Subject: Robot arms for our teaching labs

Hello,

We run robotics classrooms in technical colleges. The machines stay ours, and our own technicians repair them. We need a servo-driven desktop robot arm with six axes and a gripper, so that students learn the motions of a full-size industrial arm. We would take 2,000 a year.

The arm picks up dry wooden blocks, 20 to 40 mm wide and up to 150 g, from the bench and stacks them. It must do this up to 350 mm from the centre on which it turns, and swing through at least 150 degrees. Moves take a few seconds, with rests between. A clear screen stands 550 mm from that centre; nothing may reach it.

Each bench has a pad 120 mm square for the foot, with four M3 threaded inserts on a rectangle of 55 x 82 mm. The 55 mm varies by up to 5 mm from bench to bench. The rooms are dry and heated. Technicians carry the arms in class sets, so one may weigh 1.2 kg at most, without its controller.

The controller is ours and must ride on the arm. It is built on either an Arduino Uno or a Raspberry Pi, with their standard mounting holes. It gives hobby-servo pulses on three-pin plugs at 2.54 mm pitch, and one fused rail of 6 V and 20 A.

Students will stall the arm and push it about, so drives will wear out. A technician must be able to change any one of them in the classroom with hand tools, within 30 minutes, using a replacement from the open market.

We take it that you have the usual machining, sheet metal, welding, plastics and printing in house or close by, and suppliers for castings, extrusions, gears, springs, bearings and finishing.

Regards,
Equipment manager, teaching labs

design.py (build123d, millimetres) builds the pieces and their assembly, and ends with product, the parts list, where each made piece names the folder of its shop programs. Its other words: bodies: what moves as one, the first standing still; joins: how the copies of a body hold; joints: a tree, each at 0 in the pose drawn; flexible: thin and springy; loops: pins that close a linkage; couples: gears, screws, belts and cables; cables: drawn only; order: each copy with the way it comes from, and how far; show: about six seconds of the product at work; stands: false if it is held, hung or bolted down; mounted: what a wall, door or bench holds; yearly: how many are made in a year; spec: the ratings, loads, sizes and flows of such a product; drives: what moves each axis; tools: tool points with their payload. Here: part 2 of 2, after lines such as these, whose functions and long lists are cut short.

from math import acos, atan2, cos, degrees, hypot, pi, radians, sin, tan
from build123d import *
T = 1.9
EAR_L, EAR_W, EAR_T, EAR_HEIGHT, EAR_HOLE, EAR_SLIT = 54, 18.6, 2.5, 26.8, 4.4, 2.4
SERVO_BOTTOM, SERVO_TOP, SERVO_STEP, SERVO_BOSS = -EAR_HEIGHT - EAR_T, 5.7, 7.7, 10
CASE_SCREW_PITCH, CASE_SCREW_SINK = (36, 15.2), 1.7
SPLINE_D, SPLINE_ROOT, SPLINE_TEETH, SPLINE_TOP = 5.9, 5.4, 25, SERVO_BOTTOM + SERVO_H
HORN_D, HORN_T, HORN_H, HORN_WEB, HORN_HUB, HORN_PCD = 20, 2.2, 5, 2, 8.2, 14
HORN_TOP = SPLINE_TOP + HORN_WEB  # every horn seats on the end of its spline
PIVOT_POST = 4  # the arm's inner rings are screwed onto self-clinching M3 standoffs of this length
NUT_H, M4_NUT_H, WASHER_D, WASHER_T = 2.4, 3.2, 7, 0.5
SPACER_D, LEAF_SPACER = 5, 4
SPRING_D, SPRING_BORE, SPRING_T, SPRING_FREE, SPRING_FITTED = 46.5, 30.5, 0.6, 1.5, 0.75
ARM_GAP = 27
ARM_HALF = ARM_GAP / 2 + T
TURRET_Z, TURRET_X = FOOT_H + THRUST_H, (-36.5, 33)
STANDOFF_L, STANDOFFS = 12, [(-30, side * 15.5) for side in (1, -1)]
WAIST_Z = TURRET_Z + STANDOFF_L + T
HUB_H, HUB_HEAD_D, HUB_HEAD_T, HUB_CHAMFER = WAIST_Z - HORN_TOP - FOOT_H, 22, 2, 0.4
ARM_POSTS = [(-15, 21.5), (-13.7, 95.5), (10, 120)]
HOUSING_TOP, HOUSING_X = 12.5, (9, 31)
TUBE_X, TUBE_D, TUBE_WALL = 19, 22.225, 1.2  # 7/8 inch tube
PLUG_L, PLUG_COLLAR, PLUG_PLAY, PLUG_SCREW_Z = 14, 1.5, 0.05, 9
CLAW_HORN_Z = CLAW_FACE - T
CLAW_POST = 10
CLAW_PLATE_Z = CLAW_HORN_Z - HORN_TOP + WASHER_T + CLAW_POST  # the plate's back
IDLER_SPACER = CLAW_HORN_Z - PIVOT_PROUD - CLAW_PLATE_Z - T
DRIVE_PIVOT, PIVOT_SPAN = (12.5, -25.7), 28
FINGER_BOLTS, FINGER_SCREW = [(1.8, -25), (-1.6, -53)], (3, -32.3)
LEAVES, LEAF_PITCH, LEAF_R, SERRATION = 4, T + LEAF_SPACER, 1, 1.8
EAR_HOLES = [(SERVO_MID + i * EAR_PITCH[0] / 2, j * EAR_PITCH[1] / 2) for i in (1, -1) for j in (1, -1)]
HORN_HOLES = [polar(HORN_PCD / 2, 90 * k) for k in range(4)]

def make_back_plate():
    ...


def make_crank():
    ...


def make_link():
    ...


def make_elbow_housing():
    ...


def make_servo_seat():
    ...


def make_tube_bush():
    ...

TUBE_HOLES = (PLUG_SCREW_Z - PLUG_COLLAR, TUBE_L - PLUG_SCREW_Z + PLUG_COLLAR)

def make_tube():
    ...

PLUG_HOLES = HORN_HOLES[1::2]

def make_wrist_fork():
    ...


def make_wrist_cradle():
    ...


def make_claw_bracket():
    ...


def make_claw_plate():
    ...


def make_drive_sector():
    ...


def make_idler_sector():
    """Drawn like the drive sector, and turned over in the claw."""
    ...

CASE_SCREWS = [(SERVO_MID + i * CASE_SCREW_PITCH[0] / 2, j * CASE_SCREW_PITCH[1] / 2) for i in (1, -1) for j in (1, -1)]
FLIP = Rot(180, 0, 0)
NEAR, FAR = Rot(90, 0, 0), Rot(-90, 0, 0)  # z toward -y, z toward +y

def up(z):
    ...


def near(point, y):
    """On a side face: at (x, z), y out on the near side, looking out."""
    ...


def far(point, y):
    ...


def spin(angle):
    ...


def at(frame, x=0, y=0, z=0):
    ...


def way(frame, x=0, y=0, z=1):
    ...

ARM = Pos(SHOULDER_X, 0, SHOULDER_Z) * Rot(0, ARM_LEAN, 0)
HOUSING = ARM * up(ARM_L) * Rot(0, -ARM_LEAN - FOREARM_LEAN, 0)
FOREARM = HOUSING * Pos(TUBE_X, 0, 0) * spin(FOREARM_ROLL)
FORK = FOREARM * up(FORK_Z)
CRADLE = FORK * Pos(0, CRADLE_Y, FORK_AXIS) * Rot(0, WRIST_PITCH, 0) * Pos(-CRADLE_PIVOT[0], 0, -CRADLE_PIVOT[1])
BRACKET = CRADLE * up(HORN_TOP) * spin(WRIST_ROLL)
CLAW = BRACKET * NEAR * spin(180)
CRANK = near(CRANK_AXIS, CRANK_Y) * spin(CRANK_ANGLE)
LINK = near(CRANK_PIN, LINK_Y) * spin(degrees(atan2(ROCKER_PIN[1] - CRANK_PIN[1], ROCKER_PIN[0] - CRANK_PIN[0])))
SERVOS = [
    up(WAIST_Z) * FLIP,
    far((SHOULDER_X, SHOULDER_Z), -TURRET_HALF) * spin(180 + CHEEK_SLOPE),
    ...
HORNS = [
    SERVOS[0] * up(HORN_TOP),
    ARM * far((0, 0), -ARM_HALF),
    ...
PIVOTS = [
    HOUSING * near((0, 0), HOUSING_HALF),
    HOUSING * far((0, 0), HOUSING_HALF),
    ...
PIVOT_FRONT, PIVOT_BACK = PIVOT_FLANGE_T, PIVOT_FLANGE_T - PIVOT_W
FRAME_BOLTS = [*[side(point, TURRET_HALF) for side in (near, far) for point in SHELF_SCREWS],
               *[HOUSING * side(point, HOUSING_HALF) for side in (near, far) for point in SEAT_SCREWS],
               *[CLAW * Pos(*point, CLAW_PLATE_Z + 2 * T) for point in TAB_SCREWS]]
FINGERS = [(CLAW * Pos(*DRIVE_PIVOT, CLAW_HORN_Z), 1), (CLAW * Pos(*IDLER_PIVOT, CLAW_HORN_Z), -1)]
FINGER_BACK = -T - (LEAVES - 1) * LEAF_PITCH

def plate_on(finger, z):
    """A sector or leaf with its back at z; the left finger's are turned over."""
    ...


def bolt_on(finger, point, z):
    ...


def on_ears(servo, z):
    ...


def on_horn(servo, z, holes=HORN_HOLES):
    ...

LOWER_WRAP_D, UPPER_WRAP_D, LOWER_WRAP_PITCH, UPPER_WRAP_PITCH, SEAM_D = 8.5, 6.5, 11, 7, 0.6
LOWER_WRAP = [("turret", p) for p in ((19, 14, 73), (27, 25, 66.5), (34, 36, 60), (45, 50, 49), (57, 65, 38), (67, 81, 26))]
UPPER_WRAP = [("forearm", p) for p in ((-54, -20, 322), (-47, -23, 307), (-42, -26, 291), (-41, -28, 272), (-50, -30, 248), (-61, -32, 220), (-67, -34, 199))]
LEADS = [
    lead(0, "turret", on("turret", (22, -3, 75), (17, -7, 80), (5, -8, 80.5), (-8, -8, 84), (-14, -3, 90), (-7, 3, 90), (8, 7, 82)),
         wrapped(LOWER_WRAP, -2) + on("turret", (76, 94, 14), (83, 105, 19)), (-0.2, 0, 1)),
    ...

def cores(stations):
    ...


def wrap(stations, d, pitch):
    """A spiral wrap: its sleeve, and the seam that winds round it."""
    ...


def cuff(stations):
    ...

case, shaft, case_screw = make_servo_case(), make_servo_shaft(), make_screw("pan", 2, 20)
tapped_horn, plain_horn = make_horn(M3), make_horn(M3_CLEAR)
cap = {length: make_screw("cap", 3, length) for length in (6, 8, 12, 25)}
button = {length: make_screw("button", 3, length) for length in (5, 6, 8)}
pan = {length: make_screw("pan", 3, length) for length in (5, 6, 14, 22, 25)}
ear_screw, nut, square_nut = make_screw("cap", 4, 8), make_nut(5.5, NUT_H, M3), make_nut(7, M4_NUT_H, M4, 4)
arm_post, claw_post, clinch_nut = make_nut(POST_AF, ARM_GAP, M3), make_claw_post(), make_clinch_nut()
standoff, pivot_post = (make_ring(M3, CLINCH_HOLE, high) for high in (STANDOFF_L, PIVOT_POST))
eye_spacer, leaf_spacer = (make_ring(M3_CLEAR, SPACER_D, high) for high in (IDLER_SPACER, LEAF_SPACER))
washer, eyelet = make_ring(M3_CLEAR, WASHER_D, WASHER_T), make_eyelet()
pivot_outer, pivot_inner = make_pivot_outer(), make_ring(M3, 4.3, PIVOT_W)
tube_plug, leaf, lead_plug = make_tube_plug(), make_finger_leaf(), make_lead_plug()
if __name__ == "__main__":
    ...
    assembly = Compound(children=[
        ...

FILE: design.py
        ARM * near((0, 0), -ARM_HALF) * make_back_plate(),  # Back plate-1
        CRANK * make_crank(),  # Crank-1
        LINK * make_link(),  # Link-1
        HOUSING * make_elbow_housing(),  # Elbow housing-1
        HOUSING * make_servo_seat(),  # Servo seat-1
        FOREARM * up(HOUSING_TOP) * make_tube_bush(),  # Tube bush-1
        HORNS[4] * up(PLUG_COLLAR) * make_tube(),  # Tube-1
        *[place * tube_plug for place in (HORNS[4], FORK * FLIP)],  # Tube plug
        FORK * make_wrist_fork(),  # Wrist fork-1
        CRADLE * make_wrist_cradle(),  # Wrist cradle-1
        BRACKET * make_claw_bracket(),  # Claw bracket-1
        CLAW * up(CLAW_PLATE_Z) * make_claw_plate(),  # Claw plate-1
        plate_on(FINGERS[0], 0) * make_drive_sector(),  # Drive sector-1
        plate_on(FINGERS[1], 0) * make_idler_sector(),  # Idler sector-1
        *[plate_on(finger, -T - k * LEAF_PITCH) * leaf for finger in FINGERS for k in range(LEAVES)],  # Finger leaf
        *[place * case for place in SERVOS],  # Servo case
        *[place * shaft for place in (SERVOS[0], *[horn * up(-HORN_TOP) for horn in HORNS[1:]])],  # Servo shaft
        *[place * Pos(x, y, SERVO_BOTTOM + CASE_SCREW_SINK) * FLIP * case_screw for place in SERVOS for x, y in CASE_SCREWS],  # Case screw
        *[HORNS[k] * tapped_horn for k in (0, 1, 2, 5, 6, 7)],  # Tapped horn
        *[HORNS[k] * plain_horn for k in (3, 4)],  # Plain horn
        *[HORNS[k] * button[6] for k in (5, 1)],  # Socket centre screw
        *[HORNS[k] * pan[6] for k in (0, 3, 4, 6)],  # Centre screw
        HORNS[7] * pan[6],  # Black centre screw-1
        *[place * pan[14] for place in on_horn(0, HUB_H + T)],  # Hub screw
        *[place * button[5] for k in (1, 2, 5) for place in on_horn(k, T)],  # Horn screw
        *[place * FLIP * button[5] for place in on_horn(3, -HORN_T)],  # Horn screw
        *[place * FLIP * button[8] for place in on_horn(4, -HORN_T, PLUG_HOLES)],  # Plug screw
        *[place * button[5] for place in on_horn(6, T, HORN_HOLES[::2])],  # Bracket screw
        *[place * pan[5] for place in on_horn(7, T, HORN_HOLES[1::2])],  # Sector screw
        *[Pos(x, y, TURRET_Z) * standoff for x, y in STANDOFFS],  # Standoff
        *[Pos(x, y, WAIST_Z) * button[8] for x, y in STANDOFFS],  # Plate screw
        *[place * FLIP * ear_screw for k in range(7) for place in on_ears(k, -EAR_T)],  # Ear screw
        *[place * square_nut for place in (*on_ears(0, T), *on_ears(1, T), *on_ears(2, T), *on_ears(4, T)[:2])],  # Square nut
        *[place * cap[8] for place in FRAME_BOLTS],  # Frame bolt
        *[place * up(-2 * T) * FLIP * clinch_nut for place in FRAME_BOLTS[:8]],  # Clinch nut
        *[place * up(-2 * T) * FLIP * nut for place in FRAME_BOLTS[8:]],  # Frame nut
        *[ARM * side(point, ARM_HALF) * cap[6] for side in (near, far) for point in ARM_POSTS[:2]],  # Arm screw
        *[ARM * side(ARM_POSTS[2], ARM_HALF) * button[6] for side in (near, far)],  # Low arm screw
        *[ARM * near(point, -ARM_GAP / 2) * arm_post for point in ARM_POSTS],  # Arm post
        *[place * pivot_outer for place in PIVOTS],  # Bearing outer ring
        *[place * up(PIVOT_BACK) * pivot_inner for place in PIVOTS],  # Bearing inner ring
        *[place * up(PIVOT_BACK - PIVOT_POST) * pivot_post for place in PIVOTS[:5]],  # Pivot post
        *[place * up(PIVOT_FRONT) * cap[8] for place in PIVOTS[:2]],  # Elbow screw
        *[place * up(PIVOT_FRONT) * cap[8] for place in PIVOTS[2:4]],  # Link screw
        PIVOTS[4] * up(PIVOT_FRONT) * cap[8],  # Wrist screw-1
        PIVOTS[5] * up(PIVOT_BACK) * FLIP * eye_spacer,  # Eye spacer-1
        PIVOTS[5] * up(PIVOT_BACK - IDLER_SPACER - T) * FLIP * cap[12],  # Idler screw-1
        PIVOTS[5] * up(PIVOT_FRONT) * nut,  # Idler nut-1
        *[HORNS[4] * up(PLUG_COLLAR + z) * Rot(0, turn, 0) * up(TUBE_D / 2) * button[6] for z in TUBE_HOLES for turn in (90, -90)],  # Tube screw
        *[FORK * Pos(x, y, T) * cap[8] for x, y in PLUG_HOLES],  # Fork screw
        *[place * claw_post for place in on_ears(7, WASHER_T)],  # Claw post
        *[place * pan[6] for place in on_ears(7, WASHER_T + CLAW_POST + T)],  # Post screw
        *[place * eyelet for place in on_ears(7, 0)],  # Eyelet
        *[place * washer for place in on_ears(7, -EAR_T - WASHER_T)],  # Post washer
        *[place * FLIP * spin(30) * nut for place in on_ears(7, -EAR_T - WASHER_T)],  # Post nut
        *[bolt_on(finger, FINGER_BOLTS[0], FINGER_BACK) * FLIP * pan[25] for finger in FINGERS],  # Root bolt
        *[bolt_on(finger, FINGER_BOLTS[1], FINGER_BACK) * FLIP * pan[22] for finger in FINGERS],  # Tip bolt
        *[bolt_on(finger, FINGER_SCREW, T) * cap[25] for finger in FINGERS],  # Finger screw
        *[bolt_on(finger, point, -k * LEAF_PITCH) * leaf_spacer for finger in FINGERS for k in range(1, LEAVES) for point in (*FINGER_BOLTS, FINGER_SCREW)],  # Leaf spacer
        *[bolt_on(finger, point, z) * nut for finger in FINGERS for point, z in (*zip(FINGER_BOLTS, (T, 0)), (FINGER_SCREW, FINGER_BACK - NUT_H))],  # Finger nut
        *[place * lead_plug for _, place in LEADS],  # Lead plug
    ])


def copies(name, *numbers):
    return [f"{name}-{n}" for n in numbers]


def run(name, first, count):
    return copies(name, *range(first, first + count))


def servo(n):
    """What stands still of servo n."""
    return [f"Servo case-{n}", *run("Case screw", 4 * n - 3, 4)]


def put(names, direction=None, travel=30):
    step = {"put": [names] if isinstance(names, str) else names}
    return step | {"from": direction, "travel": travel} if direction else step


def put_servo(n, travel=50):
    return put([*servo(n), f"Servo shaft-{n}"], way(SERVOS[n - 1], z=-1), travel)


def put_bearing(n):
    return put([f"Bearing outer ring-{n}", f"Bearing inner ring-{n}"], way(PIVOTS[n - 1]), 10)


def slip(name, *moves):
    """Brought in by several straight moves, listed from its place outward: (frame, x, y, z)."""
    return {"put": [name], "path": [way(*move) for move in moves]}


def put_on_ears(n, names, length):
    """Four screws, washers or nuts from under servo n; the two by the grommet come in from the side."""
    frame = SERVOS[n - 1]
    return [put(names[2:], way(frame, z=-1), 40),
            *[slip(name, (frame, 0, 0, -length - 1), (frame, 0, 0.3 * y, 0), (frame, 0, 0, -40)) for name, (_, y) in zip(names[:2], EAR_HOLES)]]


def bolt_servo(n, nuts=(), travel=50):
    """Servo n and its four screws; its case keeps square nuts from turning."""
    frame = SERVOS[n - 1]
    return [put_servo(n, travel), *put_on_ears(n, run("Ear screw", 4 * n - 3, 4), 8),
            *[slip(name, (frame, 0, 0, 4.5), (frame, 0, 8 * y, 0) if n < 4 else (frame, 0, 0, 30)) for name, (_, y) in zip(nuts, EAR_HOLES)]]


def put_post(n):
    """A pivot's standoff, clinched in from behind its sheet."""
    return put(f"Pivot post-{n}", way(PIVOTS[n - 1], z=-1), 6)


def clinch(first, out):
    return [slip(f"Clinch nut-{n}", (FRAME_BOLTS[n - 1], 0, 0, -3), out) for n in range(first, first + 4)]


def group(name, *steps):
    return {"group": name, "steps": list(steps)}


def finger_steps(n, sector):
    """Two bolts, four leaves with spacers between them, then the sector."""
    out, back = way(CLAW), way(CLAW, z=-1)
    steps = [put(f"Finger leaf-{4 * n}"), put([f"Root bolt-{n}", f"Tip bolt-{n}"], back)]
    for k in (3, 2, 1):
        steps += [put(run("Leaf spacer", 9 * n + 3 * k - 11, 3), out), put(f"Finger leaf-{4 * n + k - 4}", out)]
    return [*steps, put(sector, out), put(f"Finger screw-{n}", out), put(run("Finger nut", 3 * n - 2, 2), out), put(f"Finger nut-{3 * n}", back)]


def finger_copies(n):
    return [*run("Finger leaf", 4 * n - 3, 4), *run("Leaf spacer", 9 * n - 8, 9), *run("Finger nut", 3 * n - 2, 3),
            f"Root bolt-{n}", f"Tip bolt-{n}", f"Finger screw-{n}"]


def hinge(name, on, moves, frame, span=None, side=1):
    joint = {"name": name, "type": "hinge", "on": on, "moves": moves, "at": at(frame), "axis": way(frame, z=side)}
    return joint | {"range": span} if span else joint


def drive(joint, n, torque=1, speed=1):
    return {"joint": joint, "by": [f"Servo case-{n}", f"Servo shaft-{n}"],
            "rated": round(SERVO_RATED * torque, 2), "peak": round(SERVO_STALL * torque, 2), "speed": round(SERVO_SPEED * speed)}


def sheet(folder):
    return {"folder": folder, "material": "aluminium 5052-H32", "finish": BLACK}


def thread(male, d, start, end, x=0, y=0):
    return {"male": male, "d": d, "pitch": {2: 0.4, 3: 0.5, 4: 0.7}[d], "from": [x, y, start], "to": [x, y, end]}


def screw(name, finish="stainless steel"):
    return {"bought": name, "finish": finish}


BLACK = "#202023 anodised"
SERVO = "MG996R servo 6 V 2.5 A, 1.08 N m, 25T spline"
SERVO_RATED, SERVO_STALL, SERVO_SPEED = 0.54, 1.08, 400  # rated: half of stall
THRUST, PIVOT = "thrust ball bearing 51106, 30 x 47 x 11", "flanged ball bearing F693ZZ, 3 x 8 x 4"
COUNTER = "ball bearing 6704ZZ, 20 x 27 x 4"
UP, DOWN, FRONT, BACK = [0, 0, 1], [0, 0, -1], [0, -1, 0], [0, 1, 0]
CASE_FLOOR = SERVO_BOTTOM + CASE_SCREW_SINK

product = {
    "name": "Desktop servo robot arm, six axes and claw",
    "yearly": 2000,
    "pieces": {
        **{name: sheet(name.lower().replace(" ", "_")) for name in (
            "Foot", "Turret", "Waist plate", "Shelf", "Drive plate", "Back plate", "Crank", "Link", "Elbow housing", "Servo seat", "Wrist fork",
            "Wrist cradle", "Claw bracket", "Claw plate", "Drive sector", "Idler sector", "Finger leaf")},
        "Waist hub": {"folder": "waist_hub", "material": "aluminium 6061-T6", "finish": "aluminium"},
        "Waist cup": {"folder": "waist_cup", "material": "aluminium 6061-T6", "finish": "aluminium"},
        "Tube": {"folder": "tube", "material": "aluminium 6063-T6", "finish": BLACK},
        "Tube plug": {"folder": "tube_plug", "material": "aluminium 6061-T6", "finish": BLACK},
        "Tube bush": {"folder": "tube_bush", "material": "acetal (POM)", "finish": "black plastic"},
        "Servo case": {"bought": SERVO, "finish": "black plastic", "material": "PA6-GF30", "grams": 50,
                       "threads": [thread(False, 2, CASE_FLOOR, CASE_FLOOR + 20.8, x, y) for x, y in CASE_SCREWS]},
        "Servo shaft": {"bought": SERVO, "finish": "brass", "material": "brass C360", "grams": 3, "threads": [thread(False, 3, SPLINE_TOP, SPLINE_TOP - 6)]},
        "Case screw": {"bought": SERVO, "finish": "zinc steel", "material": "mild steel S235", "grams": 0.5, "threads": [thread(True, 2, 0, -20)]},
        "Tapped horn": {"bought": "25T disc horn 20, four M3 on 14", "finish": BLACK, "material": "aluminium 6061-T6", "grams": 2,
                        "threads": [thread(False, 3, 0, -HORN_T, x, y) for x, y in HORN_HOLES]},
        "Plain horn": {"bought": "25T disc horn 20, four holes 3.2 on 14", "finish": BLACK, "material": "aluminium 6061-T6", "grams": 2},
        "Lower race": {"bought": THRUST, "finish": "steel", "material": "bearing steel 100Cr6", "grams": 40},
        "Upper race": {"bought": THRUST, "finish": "steel", "material": "bearing steel 100Cr6", "grams": 22},
        "Counter outer ring": {"bought": COUNTER, "finish": "steel", "material": "bearing steel 100Cr6", "grams": 3.7},
        "Counter inner ring": {"bought": COUNTER, "finish": "steel", "material": "bearing steel 100Cr6", "grams": 2.2},
        "Disc spring": {"bought": f"disc spring for ball bearings {SPRING_D} x {SPRING_BORE} x {SPRING_T}, free height {SPRING_FREE}, 150 N",
                        "finish": "blackened steel", "material": "spring steel", "flexible": True},
        "Bearing outer ring": {"bought": PIVOT, "finish": "steel", "material": "bearing steel 100Cr6", "grams": 0.7},
        "Bearing inner ring": {"bought": PIVOT, "finish": "steel", "material": "bearing steel 100Cr6", "grams": 0.2},
        "Arm post": {"bought": f"hexagon standoff M3 x {ARM_GAP}, tapped through", "finish": "brass", "material": "brass C360", "threads": [thread(False, 3, 0, ARM_GAP)]},
        "Claw post": {"bought": f"hexagon standoff M3 x {CLAW_POST} + 6", "finish": "brass", "material": "brass C360",
                      "threads": [thread(True, 3, 0, -6), thread(False, 3, CLAW_POST, CLAW_POST - 7)]},
        "Standoff": {"bought": f"STANDOFF M3x{STANDOFF_L}", "finish": "blackened steel"},
        "Pivot post": {"bought": f"STANDOFF M3x{PIVOT_POST}", "finish": "zinc steel"},
        **{name: {"bought": f"round spacer 3.2 x 5 x {high:.2g}", "finish": "aluminium", "material": "aluminium 6061-T6"}
           for name, high in (("Eye spacer", IDLER_SPACER), ("Leaf spacer", LEAF_SPACER))},
        "Eyelet": {"bought": "flanged brass eyelet 3.1 x 4.3 x 2.4", "finish": "brass", "material": "brass C260"},
        "Lead plug": {"bought": "JR servo plug, 3 pins at 2.54, 3 A", "finish": "black plastic", "material": "PA6", "grams": 0.5},
        "Socket centre screw": screw("ISO7380 M3x6"),
        "Centre screw": screw("ISO7045 M3x6"),
        "Black centre screw": screw("ISO7045 M3x6", "blackened steel"),
        "Hub screw": screw("ISO7045 M3x14"),
        "Plate screw": screw("ISO7380 M3x8"),
        "Horn screw": screw("ISO7380 M3x5"),
        "Plug screw": screw("ISO7380 M3x8"),
        "Bracket screw": screw("ISO7380 M3x5", "blackened steel"),
        "Sector screw": screw("ISO7045 M3x5"),
        "Ear screw": screw("ISO4762 M4x8"),
        "Frame bolt": screw("ISO4762 M3x8"),
        "Arm screw": screw("ISO4762 M3x6"),
        "Low arm screw": screw("ISO7380 M3x6"),
        "Elbow screw": screw("ISO4762 M3x8"),
        "Link screw": screw("ISO4762 M3x8"),
        "Wrist screw": screw("ISO4762 M3x8"),
        "Idler screw": screw("ISO4762 M3x12"),
        "Tube screw": screw("ISO7380 M3x6"),
        "Fork screw": screw("ISO4762 M3x8"),
        "Post screw": screw("ISO7045 M3x6"),
        "Root bolt": screw("ISO7045 M3x25", "brass"),
        "Tip bolt": screw("ISO7045 M3x22", "brass"),
        "Finger screw": screw("ISO4762 M3x25"),
        "Post washer": screw("ISO7089 M3"),
        "Clinch nut": screw("CLINCH M3", "zinc steel"),
        "Square nut": {"bought": "square nut M4, 7 x 7 x 3.2", "finish": "blackened steel", "material": "mild steel S235", "threads": [thread(False, 4, 0, M4_NUT_H)]},
        **{name: screw("ISO4032 M3") for name in ("Frame nut", "Idler nut", "Post nut", "Finger nut")},
    },
    "bodies": {
        "base": ["Foot-1", "Waist hub-1", "Lower race-1", "Counter inner ring-1", "Servo shaft-1", "Tapped horn-1", "Centre screw-1", *run("Hub screw", 1, 4)],
        "turret": ["Turret-1", "Shelf-1", "Upper race-1", "Waist cup-1", "Counter outer ring-1", "Disc spring-1", "Waist plate-1", *servo(1), *servo(2), *servo(3),
                   *run("Standoff", 1, 2), *run("Plate screw", 1, 2), *run("Ear screw", 1, 12), *run("Square nut", 1, 12), *run("Frame bolt", 1, 4),
                   *run("Clinch nut", 1, 4), *run("Lead plug", 1, 5)],
        "upper arm": ["Drive plate-1", "Back plate-1", *servo(4), *run("Servo shaft", 2, 2), *run("Tapped horn", 2, 2), "Socket centre screw-2",
                      *run("Horn screw", 1, 8), *run("Ear screw", 13, 4), *run("Arm screw", 1, 4), *run("Low arm screw", 1, 2), *run("Arm post", 1, 3),
                      *run("Bearing inner ring", 1, 2), *run("Elbow screw", 1, 2), *run("Pivot post", 1, 2)],
        "crank": ["Crank-1", "Servo shaft-4", "Plain horn-1", "Centre screw-2", *run("Horn screw", 13, 4), "Bearing outer ring-3"],
        "link": ["Link-1", "Bearing inner ring-3", "Link screw-1", "Pivot post-3", "Bearing outer ring-4"],
        "elbow": ["Elbow housing-1", "Servo seat-1", "Tube bush-1", *servo(5), *run("Ear screw", 17, 4), *run("Square nut", 13, 2),
                  *run("Frame bolt", 5, 4), *run("Clinch nut", 5, 4), *run("Bearing outer ring", 1, 2), "Bearing inner ring-4", "Link screw-2", "Pivot post-4"],
        "forearm": ["Tube-1", *run("Tube plug", 1, 2), "Wrist fork-1", "Servo shaft-5", "Plain horn-2", "Centre screw-3", *run("Plug screw", 1, 2),
                    *run("Tube screw", 1, 4), *run("Fork screw", 1, 2), *servo(6), *run("Ear screw", 21, 4), "Bearing outer ring-5", *run("Lead plug", 6, 3)],
        "cradle": ["Wrist cradle-1", "Servo shaft-6", "Tapped horn-4", "Socket centre screw-1", *run("Horn screw", 9, 4), *servo(7), *run("Ear screw", 25, 4),
                   "Bearing inner ring-5", "Wrist screw-1", "Pivot post-5"],
        "hand": ["Claw bracket-1", "Claw plate-1", "Servo shaft-7", "Tapped horn-5", "Centre screw-4", *run("Bracket screw", 1, 2), *run("Frame bolt", 9, 2),
                 *run("Frame nut", 1, 2), *servo(8), *run("Claw post", 1, 4), *run("Post screw", 1, 4), *run("Eyelet", 1, 4), *run("Post washer", 1, 4),
                 *run("Post nut", 1, 4), "Bearing inner ring-6", "Idler screw-1", "Eye spacer-1", "Idler nut-1"],
        "drive finger": ["Drive sector-1", "Servo shaft-8", "Tapped horn-6", "Black centre screw-1", *run("Sector screw", 1, 2), *finger_copies(1)],
        "idler finger": ["Idler sector-1", "Bearing outer ring-6", *finger_copies(2)],
    },
    # The flanged bearings' seats also get retaining compound; the horns' centre screws, the pivots' screws and the idler nut get thread lock
    "joins": [
        *[[f"Bearing outer ring-{n}", seat, "press"] for n, seat in enumerate(
            ("Elbow housing-1", "Elbow housing-1", "Crank-1", "Link-1", "Wrist fork-1", "Idler sector-1"), 1)],
        *[[name, "Turret-1", "press"] for name in run("Standoff", 1, 2)],  # clinched: the sheet flows into a groove under each head
        *[[name, piece, "press"] for piece, first in (("Shelf-1", 1), ("Servo seat-1", 5)) for name in run("Clinch nut", first, 4)],  # clinched likewise
        *[[f"Pivot post-{n}", piece, "press"] for n, piece in enumerate(
            ("Drive plate-1", "Back plate-1", "Link-1", "Elbow housing-1", "Wrist cradle-1"), 1)],  # clinched likewise
        ["Counter outer ring-1", "Waist cup-1", "press"],
        ["Counter inner ring-1", "Waist hub-1", "press"],
        ["Lower race-1", "Foot-1", "glue"],  # retaining compound under the race, which sets once the balls have centred it
        ["Tube bush-1", "Elbow housing-1", "snap"],
    ],
    "joints": [
        hinge("waist", "base", "turret", up(TURRET_Z), [-90, 90]),
        hinge("shoulder", "turret", "upper arm", ARM * NEAR, [-30, 150]),  # leaning back, the roll servo stays 30 above the shelf, clear of the controller
        hinge("elbow", "upper arm", "elbow", HOUSING * NEAR, [0, 110]),  # just beyond these, the link meets the horn's screws and the wrist meets the turret
        hinge("crank", "upper arm", "crank", CRANK),
        hinge("link", "crank", "link", PIVOTS[2]),
        hinge("forearm roll", "elbow", "forearm", HORNS[4], [-135, 45]),
        hinge("wrist pitch", "forearm", "cradle", HORNS[5], [-30, 150], -1),
        hinge("wrist roll", "cradle", "hand", BRACKET, [-110, 70]),
        hinge("claw", "hand", "drive finger", FINGERS[0][0], [-6, 50]),  # the tips meet near -4.5; the rest takes up the backlash and pinches
        hinge("idler", "hand", "idler finger", FINGERS[1][0]),
    ],
    "loops": [{"between": ["link", "elbow"], "at": at(PIVOTS[3]), "axis": FRONT}],
    "couples": [{"follows": "idler", "drive": "claw", "ratio": -1, "between": ["Idler sector-1", "Drive sector-1"]}],
    "drives": [
        drive("waist", 1),
        drive("shoulder", 2, torque=2),
        drive("elbow", 4, torque=0.97, speed=110 / 140),  # the linkage's ratio falls from 2.9 to 0.97: least torque and mean speed
        drive("forearm roll", 5), drive("wrist pitch", 6), drive("wrist roll", 7), drive("claw", 8),
    ],
    # The payload is for moves of seconds, as on any arm with these servos: stretched out it asks up to 1.75 N m of the shoulder, and with the forearm level
    # 1.0 N m of the elbow, which is over rated and under stall. For long it is held only close in, with the forearm steep.
    "tools": [{"on": "Claw plate-1", "at": at(CLAW, DRIVE_PIVOT[0] - PIVOT_SPAN / 2, DRIVE_PIVOT[1] - 60, CLAW_HORN_Z + FINGER_BACK / 2), "payload_kg": 0.15}],
    # Supply: one rail of 6 V, 20 A at the stall of all eight servos, from the owner's fused controller on the shelf
    # Each servo holds its own driver and potentiometer, and has one lead: brown ground, red 6 V (2.5 A at stall), orange pulse.
    # Lower wrap, plugs 1 to 5: waist, near shoulder, far shoulder, elbow, forearm roll. Upper wrap, plugs 6 to 8: wrist pitch, wrist roll, claw.
    # The forearm roll's servo comes with a lead of 500, the others of 300. Plugs 6 to 8 reach the shelf by extension leads of 500
    # There is no brake, fan, stop button or other sensor: switching off the rail cuts all drives, and the arm sinks.
    "cables": [*[core for stations, _ in LEADS for core in cores(stations)], cuff(LOWER_WRAP),
               *wrap(LOWER_WRAP, LOWER_WRAP_D, LOWER_WRAP_PITCH), *wrap(UPPER_WRAP, UPPER_WRAP_D, UPPER_WRAP_PITCH)],
    "order": [
        put("Foot-1"), put(["Lower race-1", "Upper race-1"], UP),
        group("turret", put("Turret-1"), put(run("Standoff", 1, 2), DOWN)), put("@turret", UP), put("Disc spring-1", UP, 80),
        group("hold-down", put("Waist cup-1"), put(["Counter outer ring-1", "Counter inner ring-1"], UP), put("Waist hub-1", UP), put("Tapped horn-1", UP)),
        put("@hold-down", UP, 90), put(run("Hub screw", 1, 4), DOWN, 15),  # these draw the hub home on the foot, and so set the spring
        group("waist drive", put("Waist plate-1"), *bolt_servo(1, run("Square nut", 1, 4))),
        put("@waist drive", UP, 80), put("Centre screw-1", DOWN, 15), put(run("Plate screw", 1, 2), UP, 70),
        group("shelf", put("Shelf-1"), *clinch(1, (Location(), 0, 0, -15))),
        put("@shelf", [1, 0, 0]), put(run("Frame bolt", 1, 2), FRONT), put(run("Frame bolt", 3, 2), BACK),
        group("upper arm",
              put("Drive plate-1"), put_post(1), put("Tapped horn-2", FRONT), put(run("Horn screw", 1, 4), BACK), *bolt_servo(4),
              put(run("Arm post", 1, 3), BACK), put([*run("Arm screw", 1, 2), "Low arm screw-1"], FRONT)),
        put("@upper arm", way(ARM), 60), *bolt_servo(2, run("Square nut", 5, 4)),
        put("Socket centre screw-2", BACK, 60),  # screw and driver go in through the far cheek's empty window
        group("back plate", put("Back plate-1"), put_post(2), put("Tapped horn-3", BACK), put(run("Horn screw", 5, 4), FRONT)),
        slip("@back plate", (ARM, 0, 4.5, 0), (ARM, -60, 0, 20)), put([*run("Arm screw", 3, 2), "Low arm screw-2"], BACK),
        *bolt_servo(3, run("Square nut", 9, 4)),  # the near servo locates the arm; the far spline is shut in its horn and floats there, with no screw
        group("forearm",
              put("Elbow housing-1"), put_post(4), put_bearing(1), put_bearing(2), put("Tube bush-1", way(HOUSING)),
              group("roll drive",
                    put("Servo seat-1"), *clinch(5, (HOUSING, 0, 0, 15)), *bolt_servo(5, run("Square nut", 13, 2)),
                    group("lower plug", put("Tube plug-1"), put("Plain horn-2", way(HOUSING, z=-1)), put(run("Plug screw", 1, 2), way(HOUSING, z=-1))),
                    put("@lower plug", way(HOUSING)), put("Centre screw-3", way(HOUSING)), put("Tube-1", way(HOUSING)),
                    put("Tube screw-1", way(FOREARM, 1, 0, 0)), put("Tube screw-2", way(FOREARM, -1, 0, 0))),
              put("@roll drive", way(HOUSING, z=-1), 160),
              put(run("Frame bolt", 5, 2), FRONT), put(run("Frame bolt", 7, 2), BACK),
              put("Tube plug-2", way(HOUSING)), put("Tube screw-3", way(FOREARM, 1, 0, 0)), put("Tube screw-4", way(FOREARM, -1, 0, 0)),
              group("fork", put("Wrist fork-1"), put_bearing(5)), put("@fork", way(HOUSING)), put(run("Fork screw", 1, 2), way(HOUSING), 70)),
        put("@forearm", way(HOUSING, 1, 0, 0.5), 60), put("Elbow screw-1", FRONT), put("Elbow screw-2", BACK),
        group("link", put("Link-1"), put_post(3), put_bearing(4)), put("@link", FRONT), put("Link screw-2", FRONT),
        group("crank", put("Crank-1"), put_bearing(3), put("Plain horn-1", BACK), put(run("Horn screw", 13, 4), BACK)),
        put("@crank", FRONT), put("Centre screw-2", FRONT), put("Link screw-1", FRONT),
        group("cradle", put("Wrist cradle-1"), put_post(5), put("Tapped horn-4", way(FORK, 0, 1, 0)),
              *[slip(name, (CRADLE, 0, -8, 0), (CRADLE, 0, 0, -30)) for name in run("Horn screw", 9, 4)]),
        put("@cradle", way(CRADLE), 60), *bolt_servo(6),
        slip("Socket centre screw-1", (CRADLE, 0, -10, 0), (CRADLE, 0, 0, -40)),  # a straight 2 mm key reaches it through the bearing and its post
        put("Wrist screw-1", way(FORK, 0, -1, 0)),
        *bolt_servo(7, travel=60),
        put("Tapped horn-5", way(CRADLE)), put("Centre screw-4", way(CRADLE)), put("Claw bracket-1", way(CRADLE)), put(run("Bracket screw", 1, 2), way(CRADLE)),
        group("claw",
              put("Claw plate-1"), put(run("Claw post", 1, 4), way(CLAW, z=-1)), put(run("Post screw", 1, 4), way(CLAW)),
              put("Idler screw-1", way(CLAW, z=-1)), put("Eye spacer-1", way(CLAW)),
              group("idler sector", put("Idler sector-1"), put_bearing(6)),
              group("idler finger", *finger_steps(2, "@idler sector")), put("@idler finger", way(CLAW)), put("Idler nut-1", way(CLAW)),
              put(run("Eyelet", 1, 4), way(CLAW, z=-1)), put_servo(8),
              *put_on_ears(8, run("Post washer", 1, 4), 4), *put_on_ears(8, run("Post nut", 1, 4), 4),
              put("Tapped horn-6", way(CLAW)), put("Black centre screw-1", way(CLAW)),
              group("drive finger", *finger_steps(1, "Drive sector-1")), put("@drive finger", way(CLAW)), put(run("Sector screw", 1, 2), way(CLAW))),
        put("@claw", way(CRADLE), 40), put(run("Frame bolt", 9, 2), way(CLAW)), put(run("Frame nut", 1, 2), way(CLAW, z=-1), 8),
        *[put(f"Lead plug-{n}", way(place), 15) for n, (_, place) in enumerate(LEADS, 1)],  # each comes on its servo's lead
    ],
    "show": [
        {"move": {"forearm roll": -45, "wrist roll": -20, "claw": 35, "waist": -35}, "seconds": 1},
        {"move": {"shoulder": 55, "elbow": 35, "wrist pitch": 30}, "seconds": 1.2},
        {"move": {"claw": 2}, "seconds": 0.5},
        {"move": {"shoulder": 15, "elbow": 20, "waist": 60, "wrist roll": 60}, "seconds": 1.4},
        {"move": {"shoulder": 50, "elbow": 40}, "seconds": 0.8},
        {"move": {"claw": 35}, "seconds": 0.4},
        {"move": {"waist": 0, "shoulder": 0, "elbow": 0, "forearm roll": 0, "wrist pitch": 0, "wrist roll": 0, "claw": 0}, "seconds": 1.2},
    ],
    "stands": False,  # it tips when it reaches out, unless the foot is screwed down
    "mounted": ["Foot-1"],
    "spec": {"grams": 925, "volts": 6},
}
